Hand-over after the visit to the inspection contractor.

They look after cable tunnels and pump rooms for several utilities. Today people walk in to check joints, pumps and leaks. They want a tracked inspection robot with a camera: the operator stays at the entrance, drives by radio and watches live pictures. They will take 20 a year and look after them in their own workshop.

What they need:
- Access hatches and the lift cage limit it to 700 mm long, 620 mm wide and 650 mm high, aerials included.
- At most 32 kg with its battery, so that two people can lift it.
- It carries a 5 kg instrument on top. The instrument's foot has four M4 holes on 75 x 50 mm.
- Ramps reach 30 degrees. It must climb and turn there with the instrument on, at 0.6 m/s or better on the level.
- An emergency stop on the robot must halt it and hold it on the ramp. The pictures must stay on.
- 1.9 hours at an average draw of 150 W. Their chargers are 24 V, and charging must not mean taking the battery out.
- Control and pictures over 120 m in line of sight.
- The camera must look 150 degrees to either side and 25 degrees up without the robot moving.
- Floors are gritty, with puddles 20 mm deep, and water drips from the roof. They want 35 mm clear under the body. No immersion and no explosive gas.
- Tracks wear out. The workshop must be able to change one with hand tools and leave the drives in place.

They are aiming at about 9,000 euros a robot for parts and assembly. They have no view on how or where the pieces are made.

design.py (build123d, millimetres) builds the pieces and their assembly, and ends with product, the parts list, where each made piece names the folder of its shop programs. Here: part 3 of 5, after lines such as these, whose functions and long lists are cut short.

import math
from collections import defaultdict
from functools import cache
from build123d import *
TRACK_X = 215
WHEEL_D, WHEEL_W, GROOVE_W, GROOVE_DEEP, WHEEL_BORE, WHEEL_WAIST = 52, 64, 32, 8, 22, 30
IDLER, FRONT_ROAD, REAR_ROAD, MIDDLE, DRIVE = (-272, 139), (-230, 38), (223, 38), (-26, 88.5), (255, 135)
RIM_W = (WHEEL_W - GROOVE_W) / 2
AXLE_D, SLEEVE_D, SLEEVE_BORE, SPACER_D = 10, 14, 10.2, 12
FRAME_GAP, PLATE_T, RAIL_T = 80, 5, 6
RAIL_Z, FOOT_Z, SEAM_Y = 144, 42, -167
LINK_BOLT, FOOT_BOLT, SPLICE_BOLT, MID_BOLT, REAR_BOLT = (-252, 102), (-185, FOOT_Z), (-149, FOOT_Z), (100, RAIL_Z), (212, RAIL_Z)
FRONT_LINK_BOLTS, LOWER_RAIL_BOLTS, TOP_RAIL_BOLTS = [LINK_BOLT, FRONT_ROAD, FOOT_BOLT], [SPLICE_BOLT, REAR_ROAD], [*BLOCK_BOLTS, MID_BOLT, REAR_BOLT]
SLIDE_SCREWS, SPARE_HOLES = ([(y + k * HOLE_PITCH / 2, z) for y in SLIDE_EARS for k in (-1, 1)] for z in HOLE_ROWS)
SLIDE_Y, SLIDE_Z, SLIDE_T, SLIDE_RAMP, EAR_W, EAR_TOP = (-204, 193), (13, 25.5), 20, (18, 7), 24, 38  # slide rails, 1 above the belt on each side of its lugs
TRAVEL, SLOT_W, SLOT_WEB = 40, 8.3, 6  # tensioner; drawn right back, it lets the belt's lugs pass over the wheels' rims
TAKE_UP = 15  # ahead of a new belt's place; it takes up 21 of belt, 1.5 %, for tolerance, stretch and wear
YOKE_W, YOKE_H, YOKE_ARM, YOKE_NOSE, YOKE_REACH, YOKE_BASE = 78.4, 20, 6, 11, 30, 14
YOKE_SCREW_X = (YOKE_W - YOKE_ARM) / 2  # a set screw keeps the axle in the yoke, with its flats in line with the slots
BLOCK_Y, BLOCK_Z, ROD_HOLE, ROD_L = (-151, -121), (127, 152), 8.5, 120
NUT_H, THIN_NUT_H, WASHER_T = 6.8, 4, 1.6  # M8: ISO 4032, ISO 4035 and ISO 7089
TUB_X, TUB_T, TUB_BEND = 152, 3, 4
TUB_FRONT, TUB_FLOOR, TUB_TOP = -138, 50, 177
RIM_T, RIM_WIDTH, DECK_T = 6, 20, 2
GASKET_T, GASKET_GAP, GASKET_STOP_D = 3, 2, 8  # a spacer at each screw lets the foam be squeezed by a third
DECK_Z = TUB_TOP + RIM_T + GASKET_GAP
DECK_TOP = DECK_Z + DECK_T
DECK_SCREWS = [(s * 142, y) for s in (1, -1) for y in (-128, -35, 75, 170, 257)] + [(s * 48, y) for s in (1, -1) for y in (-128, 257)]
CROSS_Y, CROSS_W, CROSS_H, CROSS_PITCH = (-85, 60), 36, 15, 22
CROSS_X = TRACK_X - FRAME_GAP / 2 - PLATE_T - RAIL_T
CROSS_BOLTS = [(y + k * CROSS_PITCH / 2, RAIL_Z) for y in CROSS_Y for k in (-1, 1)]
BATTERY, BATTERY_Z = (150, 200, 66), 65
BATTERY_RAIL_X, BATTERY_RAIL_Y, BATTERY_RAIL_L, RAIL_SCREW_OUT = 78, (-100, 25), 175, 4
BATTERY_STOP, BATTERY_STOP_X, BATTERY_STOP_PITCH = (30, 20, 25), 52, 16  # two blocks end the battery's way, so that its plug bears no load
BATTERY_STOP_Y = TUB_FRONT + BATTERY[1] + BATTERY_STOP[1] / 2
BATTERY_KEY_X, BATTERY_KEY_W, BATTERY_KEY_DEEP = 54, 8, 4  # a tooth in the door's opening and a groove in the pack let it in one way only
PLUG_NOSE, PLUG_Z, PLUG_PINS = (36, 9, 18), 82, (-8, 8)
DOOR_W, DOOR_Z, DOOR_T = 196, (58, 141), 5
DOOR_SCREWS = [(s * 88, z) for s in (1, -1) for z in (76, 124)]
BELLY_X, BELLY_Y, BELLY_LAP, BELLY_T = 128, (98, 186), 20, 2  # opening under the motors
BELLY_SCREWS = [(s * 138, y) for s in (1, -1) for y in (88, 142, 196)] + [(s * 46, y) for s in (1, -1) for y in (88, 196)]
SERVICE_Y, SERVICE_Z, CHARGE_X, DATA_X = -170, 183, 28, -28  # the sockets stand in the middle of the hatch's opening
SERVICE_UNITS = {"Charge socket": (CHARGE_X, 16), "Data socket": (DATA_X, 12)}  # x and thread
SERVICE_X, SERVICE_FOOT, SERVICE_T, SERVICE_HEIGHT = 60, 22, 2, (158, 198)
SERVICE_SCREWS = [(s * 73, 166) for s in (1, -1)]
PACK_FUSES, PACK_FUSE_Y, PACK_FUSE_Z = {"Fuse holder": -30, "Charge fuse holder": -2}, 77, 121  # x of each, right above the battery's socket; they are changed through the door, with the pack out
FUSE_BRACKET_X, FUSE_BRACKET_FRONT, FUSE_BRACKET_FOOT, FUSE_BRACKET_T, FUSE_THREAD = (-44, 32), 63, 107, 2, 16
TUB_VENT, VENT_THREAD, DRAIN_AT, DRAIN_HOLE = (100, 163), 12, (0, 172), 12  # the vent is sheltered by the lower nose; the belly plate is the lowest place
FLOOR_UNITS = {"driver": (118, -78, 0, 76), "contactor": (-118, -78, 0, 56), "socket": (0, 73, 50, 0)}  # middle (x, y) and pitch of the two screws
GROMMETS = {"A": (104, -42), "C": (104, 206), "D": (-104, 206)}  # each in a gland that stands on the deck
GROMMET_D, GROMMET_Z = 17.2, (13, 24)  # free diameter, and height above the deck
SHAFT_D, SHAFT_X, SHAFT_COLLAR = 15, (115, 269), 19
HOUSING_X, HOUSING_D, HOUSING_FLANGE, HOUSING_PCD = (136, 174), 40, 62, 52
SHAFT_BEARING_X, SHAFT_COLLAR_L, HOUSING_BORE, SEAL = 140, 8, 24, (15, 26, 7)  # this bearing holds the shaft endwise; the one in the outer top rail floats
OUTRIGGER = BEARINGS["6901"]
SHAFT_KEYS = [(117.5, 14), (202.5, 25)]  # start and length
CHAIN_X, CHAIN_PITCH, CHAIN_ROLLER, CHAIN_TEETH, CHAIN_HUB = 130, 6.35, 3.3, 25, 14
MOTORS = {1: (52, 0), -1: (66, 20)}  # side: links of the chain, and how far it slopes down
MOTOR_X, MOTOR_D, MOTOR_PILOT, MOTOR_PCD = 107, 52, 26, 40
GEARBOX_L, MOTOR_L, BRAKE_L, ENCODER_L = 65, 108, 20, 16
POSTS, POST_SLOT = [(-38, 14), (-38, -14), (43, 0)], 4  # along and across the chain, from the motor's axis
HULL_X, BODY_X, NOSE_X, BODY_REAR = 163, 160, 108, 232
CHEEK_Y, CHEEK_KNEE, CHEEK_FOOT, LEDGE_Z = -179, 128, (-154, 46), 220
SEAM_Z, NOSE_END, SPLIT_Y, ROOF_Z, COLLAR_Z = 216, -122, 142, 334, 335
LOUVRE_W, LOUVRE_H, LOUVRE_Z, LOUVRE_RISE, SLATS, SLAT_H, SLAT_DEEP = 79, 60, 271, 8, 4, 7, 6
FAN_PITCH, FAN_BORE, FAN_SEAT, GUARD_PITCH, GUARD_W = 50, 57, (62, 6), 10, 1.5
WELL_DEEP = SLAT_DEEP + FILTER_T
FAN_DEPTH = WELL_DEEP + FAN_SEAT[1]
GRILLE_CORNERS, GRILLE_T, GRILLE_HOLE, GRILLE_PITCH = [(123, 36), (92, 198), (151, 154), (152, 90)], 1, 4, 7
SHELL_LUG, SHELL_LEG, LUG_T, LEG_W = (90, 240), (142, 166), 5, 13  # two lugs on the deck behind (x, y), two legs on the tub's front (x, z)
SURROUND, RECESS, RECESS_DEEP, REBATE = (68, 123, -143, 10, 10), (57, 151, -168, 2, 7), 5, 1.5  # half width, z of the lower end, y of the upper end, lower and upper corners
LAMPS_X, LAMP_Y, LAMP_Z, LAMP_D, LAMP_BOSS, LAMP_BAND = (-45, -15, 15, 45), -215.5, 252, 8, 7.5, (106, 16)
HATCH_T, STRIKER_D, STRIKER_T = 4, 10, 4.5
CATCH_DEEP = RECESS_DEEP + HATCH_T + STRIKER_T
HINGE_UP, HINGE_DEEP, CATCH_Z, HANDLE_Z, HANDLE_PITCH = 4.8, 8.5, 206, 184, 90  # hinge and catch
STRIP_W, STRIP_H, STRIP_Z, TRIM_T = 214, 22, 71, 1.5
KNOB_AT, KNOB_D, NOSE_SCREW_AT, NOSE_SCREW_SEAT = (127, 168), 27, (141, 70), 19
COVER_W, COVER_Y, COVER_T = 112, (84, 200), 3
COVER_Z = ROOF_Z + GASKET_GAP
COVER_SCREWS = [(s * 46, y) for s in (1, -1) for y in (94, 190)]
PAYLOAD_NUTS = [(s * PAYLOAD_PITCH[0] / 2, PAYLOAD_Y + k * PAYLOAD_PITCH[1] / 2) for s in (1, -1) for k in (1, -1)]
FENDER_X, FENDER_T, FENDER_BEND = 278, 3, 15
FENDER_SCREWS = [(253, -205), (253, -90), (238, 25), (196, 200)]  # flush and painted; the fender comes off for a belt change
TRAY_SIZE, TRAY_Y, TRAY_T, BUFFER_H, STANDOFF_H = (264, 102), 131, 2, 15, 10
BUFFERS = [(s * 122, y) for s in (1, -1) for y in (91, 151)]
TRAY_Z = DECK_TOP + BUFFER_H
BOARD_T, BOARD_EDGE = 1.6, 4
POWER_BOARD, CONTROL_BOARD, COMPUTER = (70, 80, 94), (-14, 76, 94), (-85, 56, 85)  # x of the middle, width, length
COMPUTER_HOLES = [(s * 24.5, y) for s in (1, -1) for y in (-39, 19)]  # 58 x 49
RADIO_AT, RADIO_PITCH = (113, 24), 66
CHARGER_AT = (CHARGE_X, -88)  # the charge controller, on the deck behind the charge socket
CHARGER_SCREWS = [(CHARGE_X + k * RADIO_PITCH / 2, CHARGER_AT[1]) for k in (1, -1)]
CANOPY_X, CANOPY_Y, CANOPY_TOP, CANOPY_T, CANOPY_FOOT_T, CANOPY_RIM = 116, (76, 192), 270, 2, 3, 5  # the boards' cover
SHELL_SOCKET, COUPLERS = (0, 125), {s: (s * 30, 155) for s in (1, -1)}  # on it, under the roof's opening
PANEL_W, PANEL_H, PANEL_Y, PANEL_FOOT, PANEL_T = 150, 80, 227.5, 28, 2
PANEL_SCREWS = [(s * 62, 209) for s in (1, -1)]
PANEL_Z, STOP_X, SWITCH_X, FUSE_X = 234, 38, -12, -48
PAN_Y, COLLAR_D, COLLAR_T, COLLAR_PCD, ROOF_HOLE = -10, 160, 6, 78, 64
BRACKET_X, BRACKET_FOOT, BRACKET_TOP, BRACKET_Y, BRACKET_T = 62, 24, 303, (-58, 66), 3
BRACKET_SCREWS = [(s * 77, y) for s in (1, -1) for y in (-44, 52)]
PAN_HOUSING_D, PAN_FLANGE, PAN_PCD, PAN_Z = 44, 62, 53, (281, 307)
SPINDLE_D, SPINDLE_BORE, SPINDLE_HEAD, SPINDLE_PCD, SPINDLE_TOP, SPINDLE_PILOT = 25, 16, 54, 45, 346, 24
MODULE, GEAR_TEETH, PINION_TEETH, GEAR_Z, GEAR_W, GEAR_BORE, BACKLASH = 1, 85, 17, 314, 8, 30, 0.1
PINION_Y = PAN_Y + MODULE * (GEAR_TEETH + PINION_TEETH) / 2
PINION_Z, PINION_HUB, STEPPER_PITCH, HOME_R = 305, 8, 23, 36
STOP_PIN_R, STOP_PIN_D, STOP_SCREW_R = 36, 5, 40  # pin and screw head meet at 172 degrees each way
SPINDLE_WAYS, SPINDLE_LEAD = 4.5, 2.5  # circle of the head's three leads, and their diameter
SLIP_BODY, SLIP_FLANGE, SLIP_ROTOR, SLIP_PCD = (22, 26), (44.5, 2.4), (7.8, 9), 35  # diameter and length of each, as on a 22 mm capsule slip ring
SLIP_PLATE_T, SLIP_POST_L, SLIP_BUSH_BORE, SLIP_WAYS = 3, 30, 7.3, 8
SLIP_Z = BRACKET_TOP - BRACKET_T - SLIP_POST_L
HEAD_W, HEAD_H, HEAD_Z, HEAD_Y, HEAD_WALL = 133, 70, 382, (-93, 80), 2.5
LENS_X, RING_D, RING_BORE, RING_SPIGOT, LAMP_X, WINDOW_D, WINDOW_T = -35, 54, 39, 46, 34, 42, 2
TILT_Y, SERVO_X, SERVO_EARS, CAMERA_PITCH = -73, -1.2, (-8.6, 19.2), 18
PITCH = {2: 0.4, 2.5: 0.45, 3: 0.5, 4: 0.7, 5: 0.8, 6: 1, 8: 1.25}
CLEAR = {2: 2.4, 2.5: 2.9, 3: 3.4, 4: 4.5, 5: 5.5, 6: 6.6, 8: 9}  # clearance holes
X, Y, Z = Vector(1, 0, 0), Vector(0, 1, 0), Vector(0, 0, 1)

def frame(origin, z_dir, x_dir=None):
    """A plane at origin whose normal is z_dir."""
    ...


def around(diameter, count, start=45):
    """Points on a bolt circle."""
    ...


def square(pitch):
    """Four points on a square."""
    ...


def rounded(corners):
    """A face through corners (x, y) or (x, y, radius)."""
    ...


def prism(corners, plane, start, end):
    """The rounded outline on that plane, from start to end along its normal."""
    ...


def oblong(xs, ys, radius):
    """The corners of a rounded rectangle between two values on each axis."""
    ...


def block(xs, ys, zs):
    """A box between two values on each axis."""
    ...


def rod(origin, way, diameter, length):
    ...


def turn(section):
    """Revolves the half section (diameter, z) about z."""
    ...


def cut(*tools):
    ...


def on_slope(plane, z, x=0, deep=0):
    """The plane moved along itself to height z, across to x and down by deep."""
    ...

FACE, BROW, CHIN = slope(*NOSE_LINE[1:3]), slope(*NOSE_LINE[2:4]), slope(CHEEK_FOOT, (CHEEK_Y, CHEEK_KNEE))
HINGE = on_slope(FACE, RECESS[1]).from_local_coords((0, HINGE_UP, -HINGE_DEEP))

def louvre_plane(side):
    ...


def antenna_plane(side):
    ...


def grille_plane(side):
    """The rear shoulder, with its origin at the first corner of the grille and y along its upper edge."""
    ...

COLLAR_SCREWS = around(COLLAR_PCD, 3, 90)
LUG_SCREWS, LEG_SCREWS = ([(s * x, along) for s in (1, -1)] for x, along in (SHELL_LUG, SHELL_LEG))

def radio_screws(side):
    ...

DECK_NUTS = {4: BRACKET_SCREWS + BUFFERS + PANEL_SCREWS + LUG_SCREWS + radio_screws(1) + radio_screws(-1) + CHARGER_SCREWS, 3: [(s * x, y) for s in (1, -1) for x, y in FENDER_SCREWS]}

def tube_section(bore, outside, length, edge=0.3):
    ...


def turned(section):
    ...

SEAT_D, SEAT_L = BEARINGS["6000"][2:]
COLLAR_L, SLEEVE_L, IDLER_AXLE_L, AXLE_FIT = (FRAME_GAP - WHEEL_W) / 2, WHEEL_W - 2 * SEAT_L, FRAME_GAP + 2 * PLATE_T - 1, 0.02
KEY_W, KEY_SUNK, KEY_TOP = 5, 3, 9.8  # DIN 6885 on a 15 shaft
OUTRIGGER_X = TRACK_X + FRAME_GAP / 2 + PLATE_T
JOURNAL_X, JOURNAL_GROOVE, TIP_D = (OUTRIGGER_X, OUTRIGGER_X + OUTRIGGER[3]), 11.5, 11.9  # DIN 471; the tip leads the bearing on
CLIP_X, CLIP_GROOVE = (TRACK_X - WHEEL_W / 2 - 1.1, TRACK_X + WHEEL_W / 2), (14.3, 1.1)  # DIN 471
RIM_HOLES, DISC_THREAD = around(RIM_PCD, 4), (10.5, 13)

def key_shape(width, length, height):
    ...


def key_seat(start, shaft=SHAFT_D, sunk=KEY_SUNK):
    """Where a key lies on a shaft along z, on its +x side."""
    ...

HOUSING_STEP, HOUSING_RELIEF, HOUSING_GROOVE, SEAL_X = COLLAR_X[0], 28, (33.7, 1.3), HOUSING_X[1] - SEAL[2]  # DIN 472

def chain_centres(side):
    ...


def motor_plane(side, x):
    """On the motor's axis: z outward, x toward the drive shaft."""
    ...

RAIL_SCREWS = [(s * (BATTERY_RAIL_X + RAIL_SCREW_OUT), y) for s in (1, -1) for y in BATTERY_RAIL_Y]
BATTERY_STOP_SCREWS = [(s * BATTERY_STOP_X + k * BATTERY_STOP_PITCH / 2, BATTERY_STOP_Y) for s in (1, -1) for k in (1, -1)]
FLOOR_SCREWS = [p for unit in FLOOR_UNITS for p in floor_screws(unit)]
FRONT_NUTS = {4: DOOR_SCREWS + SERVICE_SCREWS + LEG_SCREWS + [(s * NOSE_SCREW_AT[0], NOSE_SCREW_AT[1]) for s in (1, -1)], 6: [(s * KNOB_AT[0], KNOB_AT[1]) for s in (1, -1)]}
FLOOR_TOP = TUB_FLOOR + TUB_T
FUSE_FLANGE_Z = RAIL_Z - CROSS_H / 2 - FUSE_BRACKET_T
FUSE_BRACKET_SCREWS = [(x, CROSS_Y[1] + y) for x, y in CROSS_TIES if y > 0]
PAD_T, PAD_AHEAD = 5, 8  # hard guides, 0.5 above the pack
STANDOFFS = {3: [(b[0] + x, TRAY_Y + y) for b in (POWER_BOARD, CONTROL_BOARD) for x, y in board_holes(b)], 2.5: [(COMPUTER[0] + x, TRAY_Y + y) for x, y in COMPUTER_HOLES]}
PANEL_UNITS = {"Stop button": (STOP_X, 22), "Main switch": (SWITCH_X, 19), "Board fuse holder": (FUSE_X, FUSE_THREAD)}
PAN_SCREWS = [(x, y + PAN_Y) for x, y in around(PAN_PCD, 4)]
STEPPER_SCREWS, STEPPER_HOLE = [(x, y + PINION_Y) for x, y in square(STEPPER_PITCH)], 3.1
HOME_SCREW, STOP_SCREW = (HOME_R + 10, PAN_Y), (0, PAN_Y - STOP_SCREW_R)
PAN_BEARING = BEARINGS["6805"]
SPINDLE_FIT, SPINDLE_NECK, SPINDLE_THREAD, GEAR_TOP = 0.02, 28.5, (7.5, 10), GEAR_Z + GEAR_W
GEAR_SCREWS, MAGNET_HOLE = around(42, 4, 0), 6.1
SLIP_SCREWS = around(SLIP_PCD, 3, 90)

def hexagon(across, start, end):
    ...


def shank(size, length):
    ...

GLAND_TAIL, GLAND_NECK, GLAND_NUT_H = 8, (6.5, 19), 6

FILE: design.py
SPINDLE_LEADS, STATOR_LEADS = (dict(zip(("lamp", "camera", "servo"), around(circle, 3, 60))) for circle in (SPINDLE_WAYS, SLIP_WAYS))


def make_cable_insert():
    """At its free size; the spindle's bore squeezes it onto the leads."""
    with BuildPart() as insert:
        add(turn(tube_section(0, SPINDLE_BORE + 1.5, 8, 1)))
        cut(*[rod((x, y, 0), Z, SPINDLE_LEAD, 8) for x, y in SPINDLE_LEADS.values()])
    return insert.part


def make_slip_ring():
    """z = 0 is the underside of its flange."""
    (body, length), (flange, thick), bore = SLIP_BODY, SLIP_FLANGE, SLIP_ROTOR[0] + 0.2
    with BuildPart() as case:
        add(turn([(0, -length), (body, -length), (body, 0), (flange, 0), (flange, thick), (bore, thick), (bore, -20), (0, -20)]))
        cut(*[rod((x, y, 0), Z, CLEAR[3], thick) for x, y in SLIP_SCREWS])
    return case.part


def make_slip_ring_rotor():
    d, top = SLIP_ROTOR[0], SLIP_FLANGE[1] + SLIP_ROTOR[1]
    return turned([(0, -20), (d, -20), (d, top - 0.5), (d - 1, top), (0, top)])


def make_rotor_bush():
    """At its free size; squeezed into the spindle's bore, it turns the slip ring's rotor without side load."""
    return turned(tube_section(SLIP_BUSH_BORE, SPINDLE_BORE + 1.5, 8, 1))


def make_rubber_mount():
    return turned([*shank(4, 10), (4, 0), (15, 0), (15, 2), (13.5, BUFFER_H / 2), (15, BUFFER_H - 2), (15, BUFFER_H), (4, BUFFER_H), (4, BUFFER_H - 5.5), (0, BUFFER_H - 5.5)])


CHAIN_R = CHAIN_PITCH / 2 / math.sin(math.pi / CHAIN_TEETH)


def chain_wheel(bore, key, key_top):
    """04C; the teeth are centred on z = 0, the hub points to -z, a gap and the keyway to +x."""
    gap = rounded([(CHAIN_R - 1.75, -1.25, 1.3), (CHAIN_R + 3, -2.9), (CHAIN_R + 3, 2.9), (CHAIN_R - 1.75, 1.25, 1.3)])
    with BuildPart() as wheel:
        with BuildSketch(Plane.XY.offset(-1.4)):
            Circle(CHAIN_R + 1.7)
            add([gap.rotate(Axis.Z, 360 * k / CHAIN_TEETH) for k in range(CHAIN_TEETH)], mode=Mode.SUBTRACT)
        extrude(amount=2.8)
        add(rod((0, 0, 1.4), -Z, 30, CHAIN_HUB))
        cut(rod((0, 0, 2), -Z, bore, 20), block((0, key_top), (-key / 2, key / 2), (-20, 2)), rod((0, 0, -7), X, 4, 16))
    return wheel.part


def make_shaft_chain_wheel():
    return chain_wheel(SHAFT_D, KEY_W, KEY_TOP)


def make_motor_chain_wheel():
    return chain_wheel(12, 4, 7.8)


def make_chain(side):
    """Rollers between two rows of plates; the motor's wheel is at the origin."""
    centres, links = chain_centres(side), MOTORS[side][0]
    run, pins = centres / CHAIN_PITCH, []
    for s in range(links):
        half, s = divmod(s, links // 2)
        point = Vector(s * CHAIN_PITCH, CHAIN_R) if s < run else Vector(centres, 0) + Vector(0, CHAIN_R).rotate(Axis.Z, (run - s) * 360 / CHAIN_TEETH)
        pins.append(Vector(centres, 0) - point if half else point)
    with BuildPart() as chain:
        with BuildSketch(Plane.XY.offset(1.6), Plane.XY.offset(-3.2)):
            with Locations((centres / 2, 0)):
                SlotCenterToCenter(centres, 2 * CHAIN_R + 6)
                SlotCenterToCenter(centres, 2 * CHAIN_R - 6, mode=Mode.SUBTRACT)
        extrude(amount=1.6)
        add([rod(p - Z * 3.95, Z, CHAIN_ROLLER - 0.3, 7.9) for p in pins])
    return chain.part


def make_gearbox():
    """Its face is z = 0."""
    with BuildPart() as case:
        add(turn([(12.2, 3), (MOTOR_PILOT, 3), (MOTOR_PILOT, 0), (MOTOR_D, 0), (MOTOR_D, -GEARBOX_L), (0, -GEARBOX_L), (0, -10), (12.2, -10)]))
        cut(*[rod((x, y, 0), -Z, 5, 10) for x, y in around(MOTOR_PCD, 4)])
    return case.part


MOTOR_KEY = (CHAIN_X - MOTOR_X - 12.5, 14)


def make_gearbox_shaft():
    return turned([(0, -10), (12, -10), (12, 25), (11, 25.5), (0, 25.5)]) - key_seat(MOTOR_KEY[0], 12, 2.5) * key_shape(4, MOTOR_KEY[1], 5)


def make_can(diameter, length):
    """Motor, brake or encoder, below z = 0."""
    return turned([(0, 0), (diameter, 0), (diameter, 1 - length), (diameter - 2, -length), (0, -length)])


def make_stepper():
    """NEMA 11 face."""
    with BuildPart() as case:
        add(prism([(14, 14, 3), (-14, 14, 3), (-14, -14, 3), (14, -14, 3)], Plane.XY, -51, 0))
        add(rod((0, 0, 0), Z, 22, 2))
        cut(rod((0, 0, -8), Z, 5.2, 12), *[rod((x, y, 0), -Z, 2.5, 3) for x, y in square(STEPPER_PITCH)])
    return case.part


def make_stepper_shaft():
    return turned([(0, -8), (5, -8), (5, 19.6), (4.2, 20), (0, 20)])


def make_servo():
    with BuildPart() as case:
        add([block((-16.7, 6.1), (-6.1, 6.1), (-15.9, 6.8)), block((-21.5, 10.9), (-6.1, 6.1), (0, 2.5)), rod((0, 0, 6.8), Z, 11.6, 4)])
        cut(rod((0, 0, 8.8), Z, 5.2, 2), *[rod((-y, 0, 0), Z, 2.3, 2.5) for y in SERVO_EARS])
    return case.part


def make_servo_output():
    return turned([(0, 8.8), (4.8, 8.8), (4.8, 13.8), (2, 13.8), (2, 9.6), (0, 9.6)])


def make_camera():
    """z along the view, from the tilt axis."""
    with BuildPart() as camera:
        add([block((-12, 12), (-12, 12), (-13, -5)), turn([(0, -5), (19, -5), (19, 0), (25, 1), (25, 13), (21, 13), (15, 10.5), (8, 11.6), (0, 12)])])
        cut(*[rod((x, y, -13), Z, 2.5, 6.5) for x, y in square(CAMERA_PITCH)])
    return camera.part


def make_head_lamp():
    """Six LEDs round a light sensor; z = 0 is the back of the faceplate."""
    with BuildPart() as lamp:
        add(turn([(0, -1), (29, -1), (29, 2), (32, 2), (32, 0), (38, 0), (38, -2), (32, -2), (32, -16), (0, -16)]))
        add([Pos(x, y, -1) * turn([(0, 0), (5, 0), (5, 1.4), (3, 2.5), (0, 2.8)]) for x, y in [(0, 0), *around(19, 6, 30)]])
    return lamp.part


def make_home_sensor():
    with BuildPart() as sensor:
        add(block((-4, 14), (-6, 6), (0, 3)))
        cut(rod((10, 0, 0), Z, 3.2, 3))
    return sensor.part


def make_fan():
    with BuildPart() as fan:
        add(prism([(30, 30, 4), (-30, 30, 4), (-30, -30, 4), (30, -30, 4)], Plane.XY, -15, 0))
        cut(rod((0, 0, 0), -Z, 57, 15), *[rod((x, y, 0), -Z, CLEAR[3], 15) for x, y in square(FAN_PITCH)])
        add([rod((0, 0, -1), -Z, 24, 14), block((-29, 29), (-1.5, 1.5), (-15, -13)), block((-1.5, 1.5), (-29, 29), (-15, -13))])
        add([Rot(0, 0, 360 * k / 7) * Pos(0, 0, -6.5) * Rot(35, 0, 0) * block((9, 26), (-6.5, 6.5), (-0.5, 0.5)) for k in range(7)])
    return fan.part


def make_battery():
    (w, length, high), (nose_w, nose_l, nose_h), z = BATTERY, PLUG_NOSE, PLUG_Z - BATTERY_Z
    with BuildPart() as pack:
        add(block((-w / 2, w / 2), (0, length), (0, high)))
        chamfer(pack.edges().filter_by(Axis.X).group_by(Axis.Z)[-1].sort_by(Axis.Y)[-1], 2)  # leads in under the pads
        add(prism(oblong((-w / 2, w / 2), (0, high), 3), Plane.XZ, -length, 0), mode=Mode.INTERSECT)
        cut(block((-40, 40), (0, 12), (22, 44)) - block((-40, 40), (1, 5), (30, 36)))  # pull grip
        cut(block((BATTERY_KEY_X - BATTERY_KEY_W / 2 - 1, BATTERY_KEY_X + BATTERY_KEY_W / 2 + 1), (0, length), (high - BATTERY_KEY_DEEP - 1, high)))
        add(block((-nose_w / 2, nose_w / 2), (length, length + nose_l), (z - nose_h / 2, z + nose_h / 2)))
        cut(*[rod((x, length + nose_l, z), -Y, 4, nose_l - 1) for x in PLUG_PINS])
    return pack.part


def floor_unit(unit, solids):
    _, _, dx, dy = FLOOR_UNITS[unit]
    with BuildPart() as part:
        add(solids)
        cut(*[rod((k * dx / 2, k * dy / 2, 0), Z, 4, 9) for k in (1, -1)])
    return part.part


def make_motor_driver():
    fins = [block((x - 1, x + 1), (-44, 14), (12, 28)) for x in range(-21, 22, 7)]
    return floor_unit("driver", [block((-23, 23), (-45, 45), (0, 12)), *fins, block((-23, 23), (22, 44), (12, 26))])


def make_contactor():
    return floor_unit("contactor", [block((-21, 21), (-34, 34), (0, 10)), rod((0, 0, 10), Z, 40, 38), *[rod((0, y, 48), Z, 7, 8) for y in (-11, 11)]])


def make_battery_socket():
    """Its pins float; the pack's plug has 1 of play all round."""
    w, h, z = PLUG_NOSE[0] / 2 + 1, PLUG_NOSE[2] / 2 + 1, PLUG_Z - FLOOR_TOP
    case = block((-32, 32), (-10, 10), (0, 42)) - block((-w, w), (-10, 0), (z - h, z + h))
    return floor_unit("socket", [case, *[rod((x, 0, z), -Y, 4, 8) for x in PLUG_PINS]])


def make_radio():
    with BuildPart() as radio:
        add([block((-20, 20), (-27, 27), (0, 22)), block((-10, 10), (-39, 39), (0, 2)), rod((0, 12, 22), Z, 6.35, 7)])
        cut(*[rod((0, k * RADIO_PITCH / 2, 0), Z, CLEAR[4], 2) for k in (1, -1)])
    return radio.part


def make_charge_controller():
    """Leads from the socket enter in front, those to the pack leave on the left"""
    with BuildPart() as controller:
        add([block((-27, 27), (-22, 22), (0, 22)), block((-39, 39), (-10, 10), (0, 2))])
        cut(*[rod((k * RADIO_PITCH / 2, 0, 0), Z, CLEAR[4], 2) for k in (1, -1)])
    return controller.part


def make_computer():
    with BuildPart() as computer:
        add(prism([(28, 42.5, 3), (-28, 42.5, 3), (-28, -42.5, 3), (28, -42.5, 3)], Plane.XY, 0, BOARD_T))
        add([block((x - 7, x + 7), (26, 44), (BOARD_T, 16)) for x in (-18, 0, 18)])
        add([block((-9, 9), (-20, -2), (BOARD_T, 10)), block((22, 27), (-34, 14), (BOARD_T, 10))])
        cut(*[rod((x, y, 0), Z, 2.7, BOARD_T) for x, y in COMPUTER_HOLES])
    return computer.part


def panel_unit(thread, front, deep):
    """A unit that goes into a round hole from the front (z > 0) and is held by a nut."""
    return turned([(0, -deep), (thread - 3, -deep), (thread - 3, -12), (thread, -12), (thread, 0), *front])


def make_stop_button():
    return panel_unit(22, [(29, 0), (29, 9), (20, 10), (20, 18), (40, 20), (40, 27), (30, 32), (0, 33)], 42)


def make_main_switch():
    return panel_unit(19, [(25, 0), (25, 3), (18, 4), (18, 9), (0, 9)], 32) + block((-3, 3), (-12, 12), (9, 22))


FUSE_DEEP = 42


def make_fuse_holder():
    return panel_unit(FUSE_THREAD, [(20, 0), (20, 3), (15, 3), (15, 14), (0, 14)], FUSE_DEEP)


def make_panel_socket(thread):
    return panel_unit(thread, [(thread + 3, 0), (thread + 3, 2), (thread, 2), (thread, 8), (thread - 3, 8), (thread - 3, 1), (0, 1)], 17)


def make_front_lamp():
    return panel_unit(LAMP_D, [(11, 0), (11, 0.8), (8, 1.8), (4, 2.5), (0, 2.7)], 18)


def make_antenna_socket():
    """SMA, 1/4-36 thread; z = 0 is the seat of its nut."""
    return turned([(0, -16), (5, -16), (5, -6), (10, -6), (10, -4), (6.35, -4), (6.35, 9), (0, 9)])


COUPLER_DEEP, COAX_PLUG_L, SHELL_PLUG_L = 12, 16, 30


def make_coax_coupler():
    """SMA, on the radio's lead; z = 0 is the seat of its nut."""
    return turned([(0, -COUPLER_DEEP), (5, -COUPLER_DEEP), (5, -CANOPY_T - 2), (10, -CANOPY_T - 2), (10, -CANOPY_T), (6.35, -CANOPY_T), (6.35, 9), (0, 9)])


def make_coax_plug():
    with BuildPart() as plug:
        add([hexagon(8, 0, 8), rod((0, 0, 0), Z, 5, COAX_PLUG_L)])
        cut(rod((0, 0, 0), Z, 6.35, 5))
    return plug.part


def make_shell_plug():
    return turned([(8, 0), (11, 0), (11, 9), (9.5, 9), (9.5, 22), (7, SHELL_PLUG_L), (0, SHELL_PLUG_L), (0, 5), (8, 5)])

# ================================================================ where each copy lies, in the order in which it goes in
places, bodies, joins, standard = defaultdict(list), defaultdict(list), [], {}
joints, couples, stops, loose_ends = [], [], [], {}
SIDES = {1: "left", -1: "right"}
RADIO_LINKS = {1: "Command", -1: "Video"}
SCREW_KINDS = {"Cap": "ISO4762", "Button": "ISO7380", "Countersunk": "ISO10642", "Hexagon": "ISO4017", "Set": "ISO4026"}


def put(name, place=Location(), body="hull", to=None, by="press"):
    """One more copy of a piece, on a body, joined to another copy if that is named."""
    places[name].append(place.location if isinstance(place, Plane) else place)
    copy = f"{name}-{len(places[name])}"
    bodies[body].append(copy)
    if to:
        joins.append([copy, to, by])
    return copy


def step(copies, *moves):
    """A step of assembly; the moves lead from the place outward."""
    entry = {"put": [copies] if isinstance(copies, str) else list(copies)}
    if len(moves) == 1:
        entry.update({"from": moves[0].normalized(), "travel": moves[0].length})
    elif moves:
        entry["path"] = list(moves)
    return entry


def group(name, steps, *moves):
    return [{"group": name, "steps": steps}, step("@" + name, *moves)]


def screws(kind, size, length, points, out, body="hull", then=(), name=None):
    """Screws whose heads bear at the points and look along out."""
    name = name or f"{kind} screw M{size}x{length}"
    standard[name] = f"{SCREW_KINDS[kind]} M{size}x{length}"
    return step([put(name, frame(p, out), body) for p in points], Vector(out) * (length + 4), *then)


def inserts(size, points, out, to, body="hull"):
    return step([put(f"Insert M{size}", frame(p, out), body, to) for p in points], Vector(out) * 12)


def clinch_nuts(size, points, out, to):
    return step([put(f"Clinch nut M{size}", frame(p, out), to=to) for p in points], Vector(out) * 6)


def gasket_stops(points, out):
    return step([put("Gasket spacer", frame(p, out)) for p in points], Vector(out) * 6)


def bearing(code, plane, inner_body, outer_body, seat, shaft=None):
    return [put(f"Bearing {code} inner ring", plane, inner_body, shaft), put(f"Bearing {code} outer ring", plane, outer_body, seat)]


def hinge(name, on, at, axis, **more):
    joints.append({"name": name, "type": "hinge", "on": on, "moves": name, "at": Vector(at), "axis": axis, **more})


def across(x):
    """Pieces drawn in side view lie on this plane."""
    return Plane.YZ.offset(x)


def level(points, z):
    return [Vector(x, y, z) for x, y in points]


def fit_tub():
    pan = put("Tub pan")
    walls = [put("Left tub side", across(TUB_X - TUB_T), to=pan, by="weld"), put("Right tub side", across(-TUB_X), to=pan, by="weld")]  # TIG all round
    rim = put("Tub rim", Pos(0, 0, TUB_TOP), to=pan, by="weld")
    bars = [put("Cross member", Pos(0, y, RAIL_Z)) for y in CROSS_Y]
    joins.extend([piece, wall, "weld"] for piece in (rim, *bars) for wall in walls)
    steps = [step(pan), *[clinch_nuts(size, [(x, TUB_FRONT + TUB_T, z) for x, z in points], Y, pan) for size, points in FRONT_NUTS.items()],
             clinch_nuts(4, level(BELLY_SCREWS, FLOOR_TOP), Z, pan), step(walls[0], X * 20), step(walls[1], -X * 20), step(bars, X * 340), step(rim, Z * 20)]
    for side in SIDES:
        steps.append(step([put("Dowel 6x24", frame((side * (CROSS_X - 13), y, RAIL_Z), X * side), to=bar) for y, bar in zip(CROSS_Y, bars)], X * side * 30))
    return steps


def shaft_plane(side, x=0):
    return Plane((side * x, *DRIVE), Y, X * side)


CHAIN_PHASE = {1: 0, -1: 8}  # whole teeth, so that the keyed sprocket also meets the lugs of the belt


def chain_wheel_plane(plane, side, top):
    """Turned so that the chain's rollers lie in the gaps: a gap (top) or a tooth stands over the axis."""
    up = Z.rotate(Axis.X, MOTORS[side][1] + (0 if top else CHAIN_PHASE[side] * 360 / CHAIN_TEETH))
    return Plane(plane.origin, up if top else -up, plane.z_dir)


def fit_drive_shaft(side):
    out, body = X * side, f"{SIDES[side]} drive"
    hinge(body, "hull", shaft_plane(side, TRACK_X).origin, X)
    keyed = chain_wheel_plane(shaft_plane(side), side, False)
    shaft, housing = put("Drive shaft", keyed, body), put("Bearing housing", shaft_plane(side))
    rings = bearing("6002", shaft_plane(side, SHAFT_BEARING_X), body, "hull", housing, shaft)
    clip = put("Shaft circlip 15", shaft_plane(side, SHAFT_BEARING_X - 1), body, shaft, "snap")
    wheel = put("Shaft chain wheel", keyed.offset(CHAIN_X), body)
    loose_ends[body] = shaft, wheel
    steps = [step(housing), *group(f"{body} shaft", [step(shaft), step(rings, -out * 40), step(clip, -out * 30)], -out * 135),
             step(put("Bore circlip 32", shaft_plane(side, SHAFT_BEARING_X - 1.2), to=housing, by="snap"), -out * 30),
             step(put("Shaft seal", shaft_plane(side, SEAL_X), to=housing), out * 105),
             step(put("Key 5x5x14", keyed.location * key_seat(SHAFT_KEYS[0][0]), body), keyed.x_dir * 10), step(wheel, -out * 20),
             screws("Set", 4, 5, [keyed.from_local_coords((SHAFT_D / 2 + 7, 0, CHAIN_X - 7))], keyed.x_dir, body)]
    return [*group(f"{body} housing", steps, -out * 142, -Y * 48, Z * 100),
            screws("Hexagon", 5, 14, [shaft_plane(side, TUB_X).from_local_coords(p) for p in around(HOUSING_PCD, 4)], out)]


def fit_motor(side):
    out, body, face = X * side, f"{SIDES[side]} motor", motor_plane(side, MOTOR_X)
    hinge(body, "hull", face.origin, X)
    keyed = chain_wheel_plane(face, side, True)
    unit = [put("Gearbox", face), put("Gearbox shaft", keyed, body), put("Drive motor", face.offset(-GEARBOX_L)),
            put("Motor brake", face.offset(-GEARBOX_L - MOTOR_L)), put("Motor encoder", face.offset(-GEARBOX_L - MOTOR_L - BRAKE_L))]
    wheel = put("Motor chain wheel", keyed.offset(CHAIN_X - MOTOR_X), body)
    chain = put(f"{SIDES[side].title()} chain", motor_plane(side, CHAIN_X))
    couples.append({"follows": body, "drive": f"{SIDES[side]} drive", "between": [wheel, loose_ends[f"{SIDES[side]} drive"][1]], "belt": chain})
    spots = lambda points, z: [face.from_local_coords((*p, z)) for p in points]
    steps = [step(unit), step(put("Motor plate", face), out * 30), screws("Cap", 5, 14, spots(around(MOTOR_PCD, 4), PLATE_T), out),
             step(put("Key 4x4x14", keyed.location * key_seat(MOTOR_KEY[0], 12, 2.5), body), keyed.x_dir * 10), step(wheel, out * 20),
             screws("Set", 4, 5, [keyed.from_local_coords((12.5, 0, CHAIN_X - MOTOR_X - 7))], keyed.x_dir, body),
             step([put("Motor post", frame(p, out)) for p in spots(POSTS, PLATE_T)], out * 10), screws("Cap", 5, 14, spots(POSTS, 0), -out)]
    moves = (Z * 19, -out * 20, Z * 80) if side > 0 else (-out * 20, Z * 140)
    return [*group(f"{body} unit", steps, *moves), step([put("Large washer M5", frame(p, out)) for p in spots(POSTS, TUB_X - MOTOR_X)], out * 5),
            screws("Hexagon", 5, 14, spots(POSTS, TUB_X - MOTOR_X + 1.2), out), {"put": [chain], "in_place": "opened"}]


def wheel_unit(piece, name, side, centre, on):
    """A free wheel on its own hinge, with two bearings and the sleeve between them; returns the steps that build it."""
    out = X * side
    start = frame((side * (TRACK_X - WHEEL_W / 2), *centre), out)
    hinge(name, on, start.offset(WHEEL_W / 2).origin, X)
    wheel = put(piece, start, name)
    loose_ends[name] = wheel
    return [step(wheel), step(bearing("6000", start, on, name, wheel), -out * 12), step(put("Bearing sleeve", start.offset(SEAT_L), on), out * 60),
            step(bearing("6000", start.offset(WHEEL_W - SEAT_L), on, name, wheel), out * 12)]


def wheel_on_axle(piece, name, side, centre):
    out, start = X * side, frame((side * (TRACK_X - FRAME_GAP / 2), *centre), X * side)
    return [step(put("Axle collar", start), out * 85), *group(name, wheel_unit(piece, name, side, centre, "hull"), out * 85), step(put("Axle collar", start.offset(FRAME_GAP - COLLAR_L)), out * 12)]


def tensioner(side):
    """A nut on the push rod sets the idler against the thrust block, for 250 N in the belt, and a jam nut locks it; the idler cannot give way."""
    out, body, x = X * side, f"{SIDES[side]} tensioner", side * TRACK_X
    on_rod = lambda y, way=Y: frame((x, y, IDLER[1]), way)
    on_axle = lambda offset: frame((x + side * offset, *IDLER), out)
    yoke, holder, axle = put("Yoke", Pos(x, *IDLER), body), put("Thrust block", Pos(x, 0, 0)), put("Idler axle", on_axle(-IDLER_AXLE_L / 2), body)
    setter, locker, base, seat = f"{SIDES[side]} tension nut", f"{SIDES[side]} jam nut", IDLER[0] + YOKE_REACH + YOKE_BASE, BLOCK_Y[0] - WASHER_T
    wound = round(360 * (seat - base - 2 * NUT_H - THIN_NUT_H) / PITCH[8], 1)  # up to the nut that locks the rod in the yoke
    washer, nut, jam = put("Washer M8", on_rod(seat)), put("Nut M8", on_rod(seat - NUT_H), setter), put("Thin nut M8", on_rod(seat - NUT_H - THIN_NUT_H), locker)
    on_thread = {"type": "screw", "on": body, "at": on_rod(seat).origin, "axis": -Y, "pitch": PITCH[8], "range": [0, wound]}
    joints.extend([{"name": body, "type": "slide", "on": "hull", "moves": body, "at": (x, *IDLER), "axis": Y, "range": [-TAKE_UP, TRAVEL], "after": {locker: wound, setter: wound}, "holds_by": [nut, washer]},
                   {"name": locker, "moves": locker, **on_thread, "holds_by": [jam, nut]}, {"name": setter, "moves": setter, **on_thread, "after": {locker: wound}, "holds_by": [nut, jam]}])
    loose_ends[body] = axle
    return [step(yoke), *group(f"{SIDES[side]} idler", wheel_unit("Wheel", f"{SIDES[side]} idler", side, IDLER, body), -Y * 50),
            step([put("Shim 10x14x1", on_axle(offset), body) for offset in (-WHEEL_W / 2 - 1, WHEEL_W / 2)], -Y * 40), step(axle, out * 95),
            screws("Set", 3, 4, [(x + YOKE_SCREW_X, IDLER[0], IDLER[1] + (AXLE_D - AXLE_FIT) / 2 + 4)], Z, body),
            step(put("Push rod", on_rod(IDLER[0] + YOKE_REACH + 0.5, -Y), body), Y * 20), step(put("Nut M8", on_rod(base), body), Y * 112),
            step(jam, Y * 46), step(nut, Y * 42), step(washer, Y * 35), step(holder, Y * 35)]


def frame_side(side, looks):
    """The plates, links and rails on one side of a belt; they look toward +x or -x. Returns the copies and the x of their outer face."""
    x, hand = side * TRACK_X + looks * FRAME_GAP / 2, "A" if looks > 0 else "B"
    near, far = across(x + min(0, looks * PLATE_T)), across(x + looks * PLATE_T + min(0, looks * RAIL_T))
    top = f"{SIDES[side].title()} top rail" if looks == side else "Inner top rail"
    return [put(name, near) for name in ("Frame plate", "Rear link", "Splice plate")], [put(name, far) for name in (top, f"Lower rail {hand}", f"Front link {hand}")], x + looks * (PLATE_T + RAIL_T)


def slide_rail(side, looks):
    """The slide rail behind the lower rail that looks toward +x or -x, and its screws."""
    x = side * TRACK_X + looks * (FRAME_GAP / 2 + PLATE_T)
    return [step(put("Slide rail", across(min(x, x - looks * SLIDE_T))), -X * looks * 10), screws("Countersunk", 4, 25, [(x + looks * RAIL_T, *p) for p in SLIDE_SCREWS], X * looks)]


def shaft_clip(side, x, size=SHAFT_D):
    drive = f"{SIDES[side]} drive"
    return step(put(f"Shaft circlip {size}", shaft_plane(side, x), drive, loose_ends[drive][0], "snap"), X * side * 90)


def fit_track(side):
    out, name, drive = X * side, SIDES[side], f"{SIDES[side]} drive"
    inside = lambda p: frame((side * (TRACK_X - FRAME_GAP / 2), *p), out)
    low, high = FRONT_LINK_BOLTS + LOWER_RAIL_BOLTS, TOP_RAIL_BOLTS
    plates, rails, x = frame_side(side, -side)
    steps = [step(rails), step(plates, out * 10), *slide_rail(side, -side), step([put("Frame spacer", inside(p)) for p in (LINK_BOLT, FOOT_BOLT, SPLICE_BOLT, MID_BOLT, REAR_BOLT)], out * 10),
             step([put("Wheel axle", inside(p)) for p in (FRONT_ROAD, REAR_ROAD)], out * 10), *group(f"{name} tensioner", tensioner(side), out * 100),
             screws("Countersunk", 6, 25, [(x, *p) for p in low], -out), screws("Button", 6, 25, [(x, *p) for p in high], -out),
             *wheel_on_axle("Wheel", f"{name} front wheel", side, FRONT_ROAD), *wheel_on_axle("Wheel", f"{name} rear wheel", side, REAR_ROAD)]
    stops.extend({"joint": f"{name} tensioner", "at": end, "between": [loose_ends[f"{name} tensioner"], plates[0]]} for end in (-TAKE_UP, TRAVEL))
    steps = [*group(f"{name} inner frame", steps, out * 110), screws("Button", 8, 25, [inside(p).origin for p in CROSS_BOLTS], out),
             step(put("Frame pad", frame((side * TUB_X, *MIDDLE), out)), -Z * 90), step(put("Wheel axle", inside(MIDDLE)), out * 10),
             screws("Cap", 6, 40, [(side * (TUB_X - TUB_T), *MIDDLE)], -out, then=(-out * 20, Z * 110)), *wheel_on_axle("Middle wheel", f"{name} middle wheel", side, MIDDLE)]
    keyed = chain_wheel_plane(shaft_plane(side), side, False)
    disc = put("Sprocket disc", keyed.offset(TRACK_X - GROOVE_W / 2), drive)
    sprocket = [step(disc)]
    for way in (1, -1):
        face = Plane(keyed.offset(TRACK_X + way * GROOVE_W / 2).origin, keyed.x_dir, out * way)
        sprocket += [step(put("Sprocket rim", face, drive), out * way * 10), screws("Countersunk", 4, 25, [face.from_local_coords((*p, RIM_W)) for p in RIM_HOLES], out * way, drive)]
    loose_ends[f"{name} sprocket"] = disc
    return steps + [shaft_clip(side, CLIP_X[0] + 0.1), step(put("Key 5x5x25", keyed.location * key_seat(SHAFT_KEYS[1][0]), drive), keyed.x_dir * 5, out * 70),
                    *group(f"{name} sprocket", sprocket, out * 90), shaft_clip(side, CLIP_X[1]),
                    step(bearing("6901", shaft_plane(side, OUTRIGGER_X), drive, "hull", None, loose_ends[drive][0]), out * 12), shaft_clip(side, JOURNAL_X[1], OUTRIGGER[0])]


def close_track(side):
    """Belt, outer frame and fender go on last, so that a belt is changed with the rest of the robot in place."""
    out, name = X * side, SIDES[side]
    belt = loose_ends[f"{name} belt"] = put("Track belt", across(side * TRACK_X))
    plates, (top, lower, link), x = frame_side(side, side)
    return [{"put": [belt], "in_place": "wound"},  # the endless belt is slid on from the side, with the idler drawn back
            step(plates, out * 20), *group(f"{name} lower rail", [step(lower), *slide_rail(side, side)], out * 35), step([link, top], out * 15),
            step(put("Axle cap", Plane((x, *MIDDLE), Y * side, out)), out * 10),
            screws("Countersunk", 6, 25, [(x, *p) for p in FRONT_LINK_BOLTS + LOWER_RAIL_BOLTS + TOP_RAIL_BOLTS], out), screws("Countersunk", 6, 30, [(x + side * RAIL_T, *MIDDLE)], out),
            step(put(f"{name.title()} fender"), Z * 90), screws("Countersunk", 3, 8, [(side * x, y, DECK_TOP + FENDER_T) for x, y in FENDER_SCREWS], Z, name="Fender screw")]


def fit_fuses():
    bracket = put("Fuse bracket")
    steps = [step(bracket), clinch_nuts(4, level(FUSE_BRACKET_SCREWS, FUSE_FLANGE_Z), -Z, bracket)]
    for name, x in PACK_FUSES.items():
        steps += [step(put(name, frame((x, PACK_FUSE_Y, PACK_FUSE_Z), -Y)), -Y * 50), step(put("Panel nut M16", frame((x, PACK_FUSE_Y + FUSE_BRACKET_T, PACK_FUSE_Z), Y)), Y * 45)]
    return [*group("fuses", steps, -Y * 90, Z * 90), screws("Button", 4, 20, level(FUSE_BRACKET_SCREWS, RAIL_Z + CROSS_H / 2), Z)]


def fit_power():
    steps = fit_fuses()
    for name, unit in (("Motor driver", "driver"), ("Contactor", "contactor")):
        x, y = FLOOR_UNITS[unit][:2]
        steps.append(step(put(name, Pos(x, y, FLOOR_TOP)), -X * x, Y * 65, Z * 140))
    steps.append(step(put("Battery socket", Pos(*FLOOR_UNITS["socket"][:2], FLOOR_TOP)), -Y * 70, Z * 140))
    steps.append(step([put("Battery stop", Pos(side * BATTERY_STOP_X, BATTERY_STOP_Y, FLOOR_TOP)) for side in SIDES], -Y * 70, Z * 140))
    for side in SIDES:
        rail = put("Battery rail", Pos(side * BATTERY_RAIL_X, sum(BATTERY_RAIL_Y) / 2, FLOOR_TOP) * Rot(0, 0, 90 - 90 * side))
        steps.append(step(rail, Z * 14, -X * side * 25, -Y * 210))
    belly_z = TUB_FLOOR - GASKET_GAP - BELLY_T
    belly = put("Belly plate", Pos(0, 0, belly_z))
    steps += [screws("Button", 4, 10, level(FLOOR_SCREWS, TUB_FLOOR), -Z), screws("Button", 4, 12, level(RAIL_SCREWS + BATTERY_STOP_SCREWS, TUB_FLOOR), -Z),
              step(put("Belly gasket", Pos(0, 0, TUB_FLOOR - GASKET_T)), -Z * 10), gasket_stops(level(BELLY_SCREWS, TUB_FLOOR), -Z),
              step(belly, -Z * 10), screws("Button", 4, 10, level(BELLY_SCREWS, belly_z), -Z), step(put("Drain plug", frame((*DRAIN_AT, belly_z), -Z), to=belly, by="snap"), -Z * 8)]
    for k, y in enumerate(CROSS_Y):
        steps.append(step(put("Battery pad", Pos(0, y - PAD_AHEAD, RAIL_Z - CROSS_H / 2 - PAD_T), to=f"Cross member-{k + 1}", by="glue"), -Z * 15, -Y * (y + 170)))
    vent = Vector(TUB_VENT[0], TUB_FRONT, TUB_VENT[1])
    steps += [step(put("Vent", frame(vent, -Y)), -Y * 15), step(put("Vent nut", frame(vent + Y * TUB_T, Y)), Y * 24, Z * 60)]
    front = lambda offset: Plane.XZ.offset(offset - TUB_FRONT)
    return steps + [step(put("Battery", Pos(0, TUB_FRONT, BATTERY_Z)), -Y * 220), step(put("Door gasket", front(0)), -Y * 10), gasket_stops([(x, TUB_FRONT, z) for x, z in DOOR_SCREWS], -Y),
                    step(put("Battery door", front(GASKET_GAP)), -Y * 10), screws("Button", 4, 12, [(x, TUB_FRONT - GASKET_GAP - DOOR_T, z) for x, z in DOOR_SCREWS], -Y)]


def fit_deck():
    deck = put("Deck", Pos(0, 0, DECK_Z))
    upright = lambda z: [Pos(x, y, z) for x, y in GROMMETS.values()]
    glands = [put("Cable gland", place) for place in upright(DECK_TOP)]
    steps = [step(deck), clinch_nuts(3, level(DECK_NUTS[3], DECK_Z), -Z, deck), step([put("Blind clinch nut M4", frame(p, -Z), to=deck) for p in level(DECK_NUTS[4], DECK_Z)], -Z * 6),
             step(glands, Z * 12), step([put("Gland locknut", place) for place in upright(DECK_Z - GLAND_NUT_H)], -Z * 10)]
    sockets = [step(put("Socket bracket"))]
    for name, (x, size) in SERVICE_UNITS.items():
        sockets += [step(put(name, frame((x, SERVICE_Y, SERVICE_Z), -Y)), -Y * 25), step(put(f"Panel nut M{size}", frame((x, SERVICE_Y + SERVICE_T, SERVICE_Z), Y)), Y * 20)]
    return [step(put("Deck gasket", Pos(0, 0, TUB_TOP + RIM_T)), Z * 10), gasket_stops(level(DECK_SCREWS, TUB_TOP + RIM_T), Z), *group("deck", steps, Z * 90), screws("Button", 4, 10, level(DECK_SCREWS, DECK_TOP), Z),
            step([put(f"Grommet {letter}", place, to=gland) for letter, place, gland in zip(GROMMETS, upright(DECK_TOP + GROMMET_Z[0]), glands)], Z * 12), step([put("Gland dome nut", place) for place in upright(DECK_TOP)], Z * 20),
            *group("sockets", sockets, -Y * 70), screws("Button", 4, 10, [(x, TUB_FRONT - SERVICE_T, z) for x, z in SERVICE_SCREWS], -Y)]


BOARD_Z = TRAY_Z + STANDOFF_H


def fit_electronics():
    tray = put("Electronics tray", Pos(0, 0, TRAY_Z))
    boards = [put(name, Pos(size[0], TRAY_Y, BOARD_Z)) for name, size in (("Power board", POWER_BOARD), ("Control board", CONTROL_BOARD), ("Computer", COMPUTER))]
    steps = [step(tray), step([put(f"Standoff M{size}x10", Pos(x, y, TRAY_Z), to=tray) for size, points in STANDOFFS.items() for x, y in points], -Z * 14), step(boards, Z * 10),
             *[screws("Cap", size, 6, level(points, BOARD_Z + BOARD_T), Z) for size, points in STANDOFFS.items()]]
    panel = [step(put("Rear panel"))]
    for name, (x, size) in PANEL_UNITS.items():
        panel += [step(put(name, frame((x, PANEL_Y, PANEL_Z), Y)), Y * 50), step(put(f"Panel nut M{size}", frame((x, PANEL_Y - PANEL_T, PANEL_Z), -Y)), -Y * 45)]
    cover = [step(put("Board cover")), step(put("Shell socket", Pos(*SHELL_SOCKET, CANOPY_TOP)), Z * 22), step(put("Panel nut M8", frame((*SHELL_SOCKET, CANOPY_TOP - CANOPY_T), -Z)), -Z * 20),
             step([put("Coax coupler", Pos(x, y, CANOPY_TOP)) for x, y in COUPLERS.values()], -Z * 15), step([put("Antenna nut", Pos(x, y, CANOPY_TOP)) for x, y in COUPLERS.values()], Z * 12)]
    return [step([put("Rubber mount", Pos(x, y, DECK_TOP)) for x, y in BUFFERS], Z * 15), *group("electronics", steps, Z * 30),
            step([put(f"{link} radio", Pos(s * RADIO_AT[0], RADIO_AT[1], DECK_TOP)) for s, link in RADIO_LINKS.items()], Z * 30),
            step(put("Charge controller", Pos(*CHARGER_AT, DECK_TOP)), Z * 30),
            *group("rear panel", panel, Z * 90), screws("Button", 4, 10, level(radio_screws(1) + radio_screws(-1) + CHARGER_SCREWS + PANEL_SCREWS, DECK_TOP + 2), Z),
            *group("board cover", cover, Z * 90), screws("Button", 4, 10, level(BUFFERS, TRAY_Z + TRAY_T + CANOPY_FOOT_T), Z)]


def fit_pan_unit():
    on_axis = lambda z: Pos(0, PAN_Y, z)
    hinge("pan", "hull", (0, PAN_Y, GEAR_Z), Z, range=[-170, 170])
    hinge("pan motor", "hull", (0, PINION_Y, GEAR_Z), Z)
    bracket, housing, spindle = put("Roof bracket"), put("Pan housing", on_axis(0)), put("Pan spindle", on_axis(0), "pan")
    gear = put("Pan gear", on_axis(GEAR_Z) * Rot(0, 0, 90), "pan")
    pinion = put("Pan pinion", Pos(0, PINION_Y, PINION_Z) * Rot(0, 0, 90), "pan motor")
    couples.append({"follows": "pan motor", "drive": "pan", "ratio": -GEAR_TEETH / PINION_TEETH, "between": [pinion, gear]})
    motor = Pos(0, PINION_Y, BRACKET_TOP - BRACKET_T)
    seats = [step(housing), step(bearing("6805", on_axis(PAN_Z[0]), "pan", "hull", housing), -Z * 10), step(put("Pan sleeve", on_axis(PAN_Z[0] + PAN_BEARING[3]), "pan"), Z * 25),
             step(bearing("6805", on_axis(PAN_Z[1] - PAN_BEARING[3]), "pan", "hull", housing), Z * 10)]
    turning = [step(spindle), step(gear, -Z * 50), screws("Countersunk", 3, 14, [(x, y + PAN_Y, GEAR_Z) for x, y in GEAR_SCREWS], -Z, "pan"),
               step(put("Dowel 5x14", Pos(0, PAN_Y + STOP_PIN_R, GEAR_TOP - 14), "pan", gear), -Z * 12), step(put("Magnet 6x3", Pos(HOME_R, PAN_Y, GEAR_Z), "pan", gear, "glue"), -Z * 6),
               step(put("Cable insert", on_axis(SPINDLE_TOP - 6), "pan", spindle), Z * 12)]
    stop = [screws("Cap", 5, 16, level([STOP_SCREW], BRACKET_TOP + 4.7), Z), step(put("Nut M5", Pos(*STOP_SCREW, BRACKET_TOP)), -Z * 14)]
    steps = [step(bracket), *group("pan stop", stop, Z * 14), step(put("Lock nut M5", frame((*STOP_SCREW, BRACKET_TOP - BRACKET_T), -Z)), -Z * 12),
             *group("pan housing", seats, Z * 30), screws("Cap", 3, 14, level(PAN_SCREWS, PAN_Z[1]), Z),
             step([put("Pan stepper", motor), put("Pan stepper shaft", motor, "pan motor")], -Z * 120),
             step([put("Washer M2.5", Pos(p)) for p in level(STEPPER_SCREWS, BRACKET_TOP)], Z * 5), screws("Cap", 2.5, 6, level(STEPPER_SCREWS, BRACKET_TOP + 0.5), Z),
             step(pinion, Z * 20), screws("Set", 3, 4, [(0, PINION_Y + 6.5, PINION_Z + PINION_HUB / 2)], Y, "pan motor"),
             step(put("Home sensor", Pos(HOME_R, PAN_Y, BRACKET_TOP)), Z * 8), screws("Cap", 3, 6, level([HOME_SCREW], BRACKET_TOP + 3), Z),
             *group("pan spindle", turning, Z * 55), step(put("Shaft circlip 25", on_axis(PAN_Z[0] - 1.2), "pan", spindle, "snap"), -Z * 12)]
    bush = put("Rotor bush", on_axis(PAN_Z[0] - 4), "pan", spindle)
    slip_ring = [step(put("Slip ring plate", on_axis(SLIP_Z - SLIP_PLATE_T))), step([put("Slip ring", on_axis(SLIP_Z)), put("Slip ring rotor", on_axis(SLIP_Z), "pan", bush)], Z * 32),
                 screws("Cap", 3, 6, [(x, y + PAN_Y, SLIP_Z + SLIP_FLANGE[1]) for x, y in SLIP_SCREWS], Z)]
    steps += [step(bush, -Z * 12), step([put("Hexagon post", Pos(p)) for p in level(PAN_SCREWS, SLIP_Z)], -Z * 30),
              *group("slip ring", slip_ring, -Z * 100), screws("Cap", 3, 10, level(PAN_SCREWS, SLIP_Z - SLIP_PLATE_T), -Z)]
    return [*group("pan unit", steps, Z * 80), screws("Button", 4, 10, level(BRACKET_SCREWS, DECK_TOP + BRACKET_T), Z)]


SHELL_PLUG_Z, COAX_PLUG_Z = CANOPY_TOP + 3, CANOPY_TOP + 4


def fit_shell():
    shell = put("Shell")
    tail = put("Shell tail", to=shell, by="glue")
    half = lambda p: shell if p[1] < SPLIT_Y else tail
    collar_seats = [(x, y + PAN_Y) for x, y in COLLAR_SCREWS]
    steps = [step(shell), step(tail, Y * 20), inserts(3, level(collar_seats, COLLAR_Z), Z, shell)]
    for piece in (shell, tail):
        steps.append(inserts(4, level([p for p in COVER_SCREWS if half(p) == piece], ROOF_Z), Z, piece))
    for side in SIDES:
        facet_plane, seat = louvre_plane(side), antenna_plane(side)
        inside = -facet_plane.z_dir
        seats = lambda deep: [facet_plane.from_local_coords((x, y, -deep)) for x, y in square(FAN_PITCH)]
        mat = facet_plane.offset(-WELL_DEEP) if side > 0 else Plane(facet_plane.offset(-SLAT_DEEP).origin, -facet_plane.x_dir, inside)
        fan = [inserts(3, seats(FAN_DEPTH), inside, shell), step(put("Fan", facet_plane.offset(-FAN_DEPTH)), inside * 10, -Z * 130), screws("Button", 3, 20, seats(FAN_DEPTH + 15), inside)]
        louvre = [step(put(f"{SIDES[side].title()} louvre", facet_plane, to=shell, by="snap")), step(put("Fan filter", mat), inside * 14)]
        mesh = grille_plane(side)
        mesh = mesh.offset(-GRILLE_T) if side > 0 else Plane(mesh.origin, -mesh.x_dir, -mesh.z_dir)
        steps += [*fan, *group(f"{SIDES[side]} louvre", louvre, -inside * 25), step(put("Grille", mesh, to=shell, by="glue"), grille_plane(side).z_dir * 8),
                  step(put(f"{SIDES[side].title()} side band", Pos(side * HULL_X, 0, 0), to=shell, by="glue"), X * side * 8),
                  step(put("Antenna socket", seat), -seat.z_dir * 30), step(put("Antenna nut", seat), seat.z_dir * 12), step(put(f"{RADIO_LINKS[side]} antenna", seat.offset(2)), seat.z_dir * 14)]
    brow = [step(put("Brow panel", to=shell, by="glue")), step([put("Front lamp", frame((x, LAMP_Y, LAMP_Z), -Y)) for x in LAMPS_X], -Y * 25),
            step([put("Panel nut M8", frame((x, LAMP_Y + LAMP_BOSS, LAMP_Z), Y)) for x in LAMPS_X], Y * 16)]
    steps += group("brow", brow, -Y * 70)
    plugs = [put("Shell plug", Pos(*SHELL_SOCKET, SHELL_PLUG_Z)), *[put("Coax plug", Pos(x, y, COAX_PLUG_Z)) for x, y in COUPLERS.values()]]
    cover = put("Roof cover", Pos(0, 0, COVER_Z))
    lid = [step(cover), step([put("Blind clinch nut M4", frame(p, -Z), to=cover) for p in level(PAYLOAD_NUTS, COVER_Z)], -Z * 6)]
    return [*group("shell", steps, Z * 180), screws("Button", 4, 10, level(LUG_SCREWS, DECK_TOP + LUG_T), Z), screws("Button", 4, 12, [(x, TUB_FRONT - LUG_T, z) for x, z in LEG_SCREWS], -Y),
            step(plugs, Z * 70), step(put("Roof gasket", Pos(0, 0, ROOF_Z)), Z * 10), gasket_stops(level(COVER_SCREWS, ROOF_Z), Z),
            *group("roof cover", lid, Z * 20), screws("Countersunk", 4, 12, level(COVER_SCREWS, COVER_Z + COVER_T), Z),
            step(put("Collar", Pos(0, PAN_Y, COLLAR_Z)), Z * 25), screws("Countersunk", 3, 10, level(collar_seats, COLLAR_Z + COLLAR_T), Z)]


HATCH_OPEN = 98


def fit_nose():
    nose, out = put("Lower nose"), FACE.z_dir
    surround, hatch = put("Hatch surround", to=nose, by="glue"), put("Hatch", body="hatch")
    handle = put("Handle", on_slope(FACE, HANDLE_Z, deep=RECESS_DEEP), "hatch")
    ends = lambda deep: [on_slope(FACE, HANDLE_Z, s * HANDLE_PITCH / 2, deep).origin for s in SIDES]
    catch = lambda deep: frame(on_slope(FACE, CATCH_Z, deep=deep).origin, -out)
    magnet, striker = put("Magnet 6x3", catch(CATCH_DEEP), to=surround, by="glue"), put("Striker", catch(RECESS_DEEP + HATCH_T), "hatch")
    hinge("hatch", "hull", HINGE, X, range=[0, HATCH_OPEN], holds_by=[magnet, striker])
    stops.extend([{"joint": "hatch", "at": 0, "between": [striker, magnet]}, {"joint": "hatch", "at": HATCH_OPEN, "between": [hatch, surround]}])
    leaf = [step(hatch), *group("handle", [step(handle), inserts(4, ends(RECESS_DEEP), -out, handle, "hatch")], out * 10), screws("Button", 4, 10, ends(RECESS_DEEP + HATCH_T), -out, "hatch"),
            screws("Button", 3, 8, [catch(RECESS_DEEP).origin], out, "hatch"), step(striker, -out * 8)]
    door_steps = [step(surround), step(magnet, out * 18), *group("hatch", leaf, out * 20), *[step(put("Dowel 3x24", frame(HINGE + X * s * 36, X * s), to=surround, by="glue"), X * s * 36) for s in SIDES]]
    steps = [step(nose), *group("hatch and surround", door_steps, out * 25), step(put("Nose strip", on_slope(CHIN, STRIP_Z, deep=1), to=nose, by="glue"), CHIN.z_dir * 12)]
    return [*group("lower nose", steps, -Y * 200), screws("Cap", 4, 25, [(s * NOSE_SCREW_AT[0], TUB_FRONT - NOSE_SCREW_SEAT, NOSE_SCREW_AT[1]) for s in SIDES], -Y),
            step([put("Knob", frame((s * KNOB_AT[0], CHEEK_Y, KNOB_AT[1]), -Y)) for s in SIDES], -Y * 55)]


TILT = Vector(LENS_X, TILT_Y, HEAD_Z)
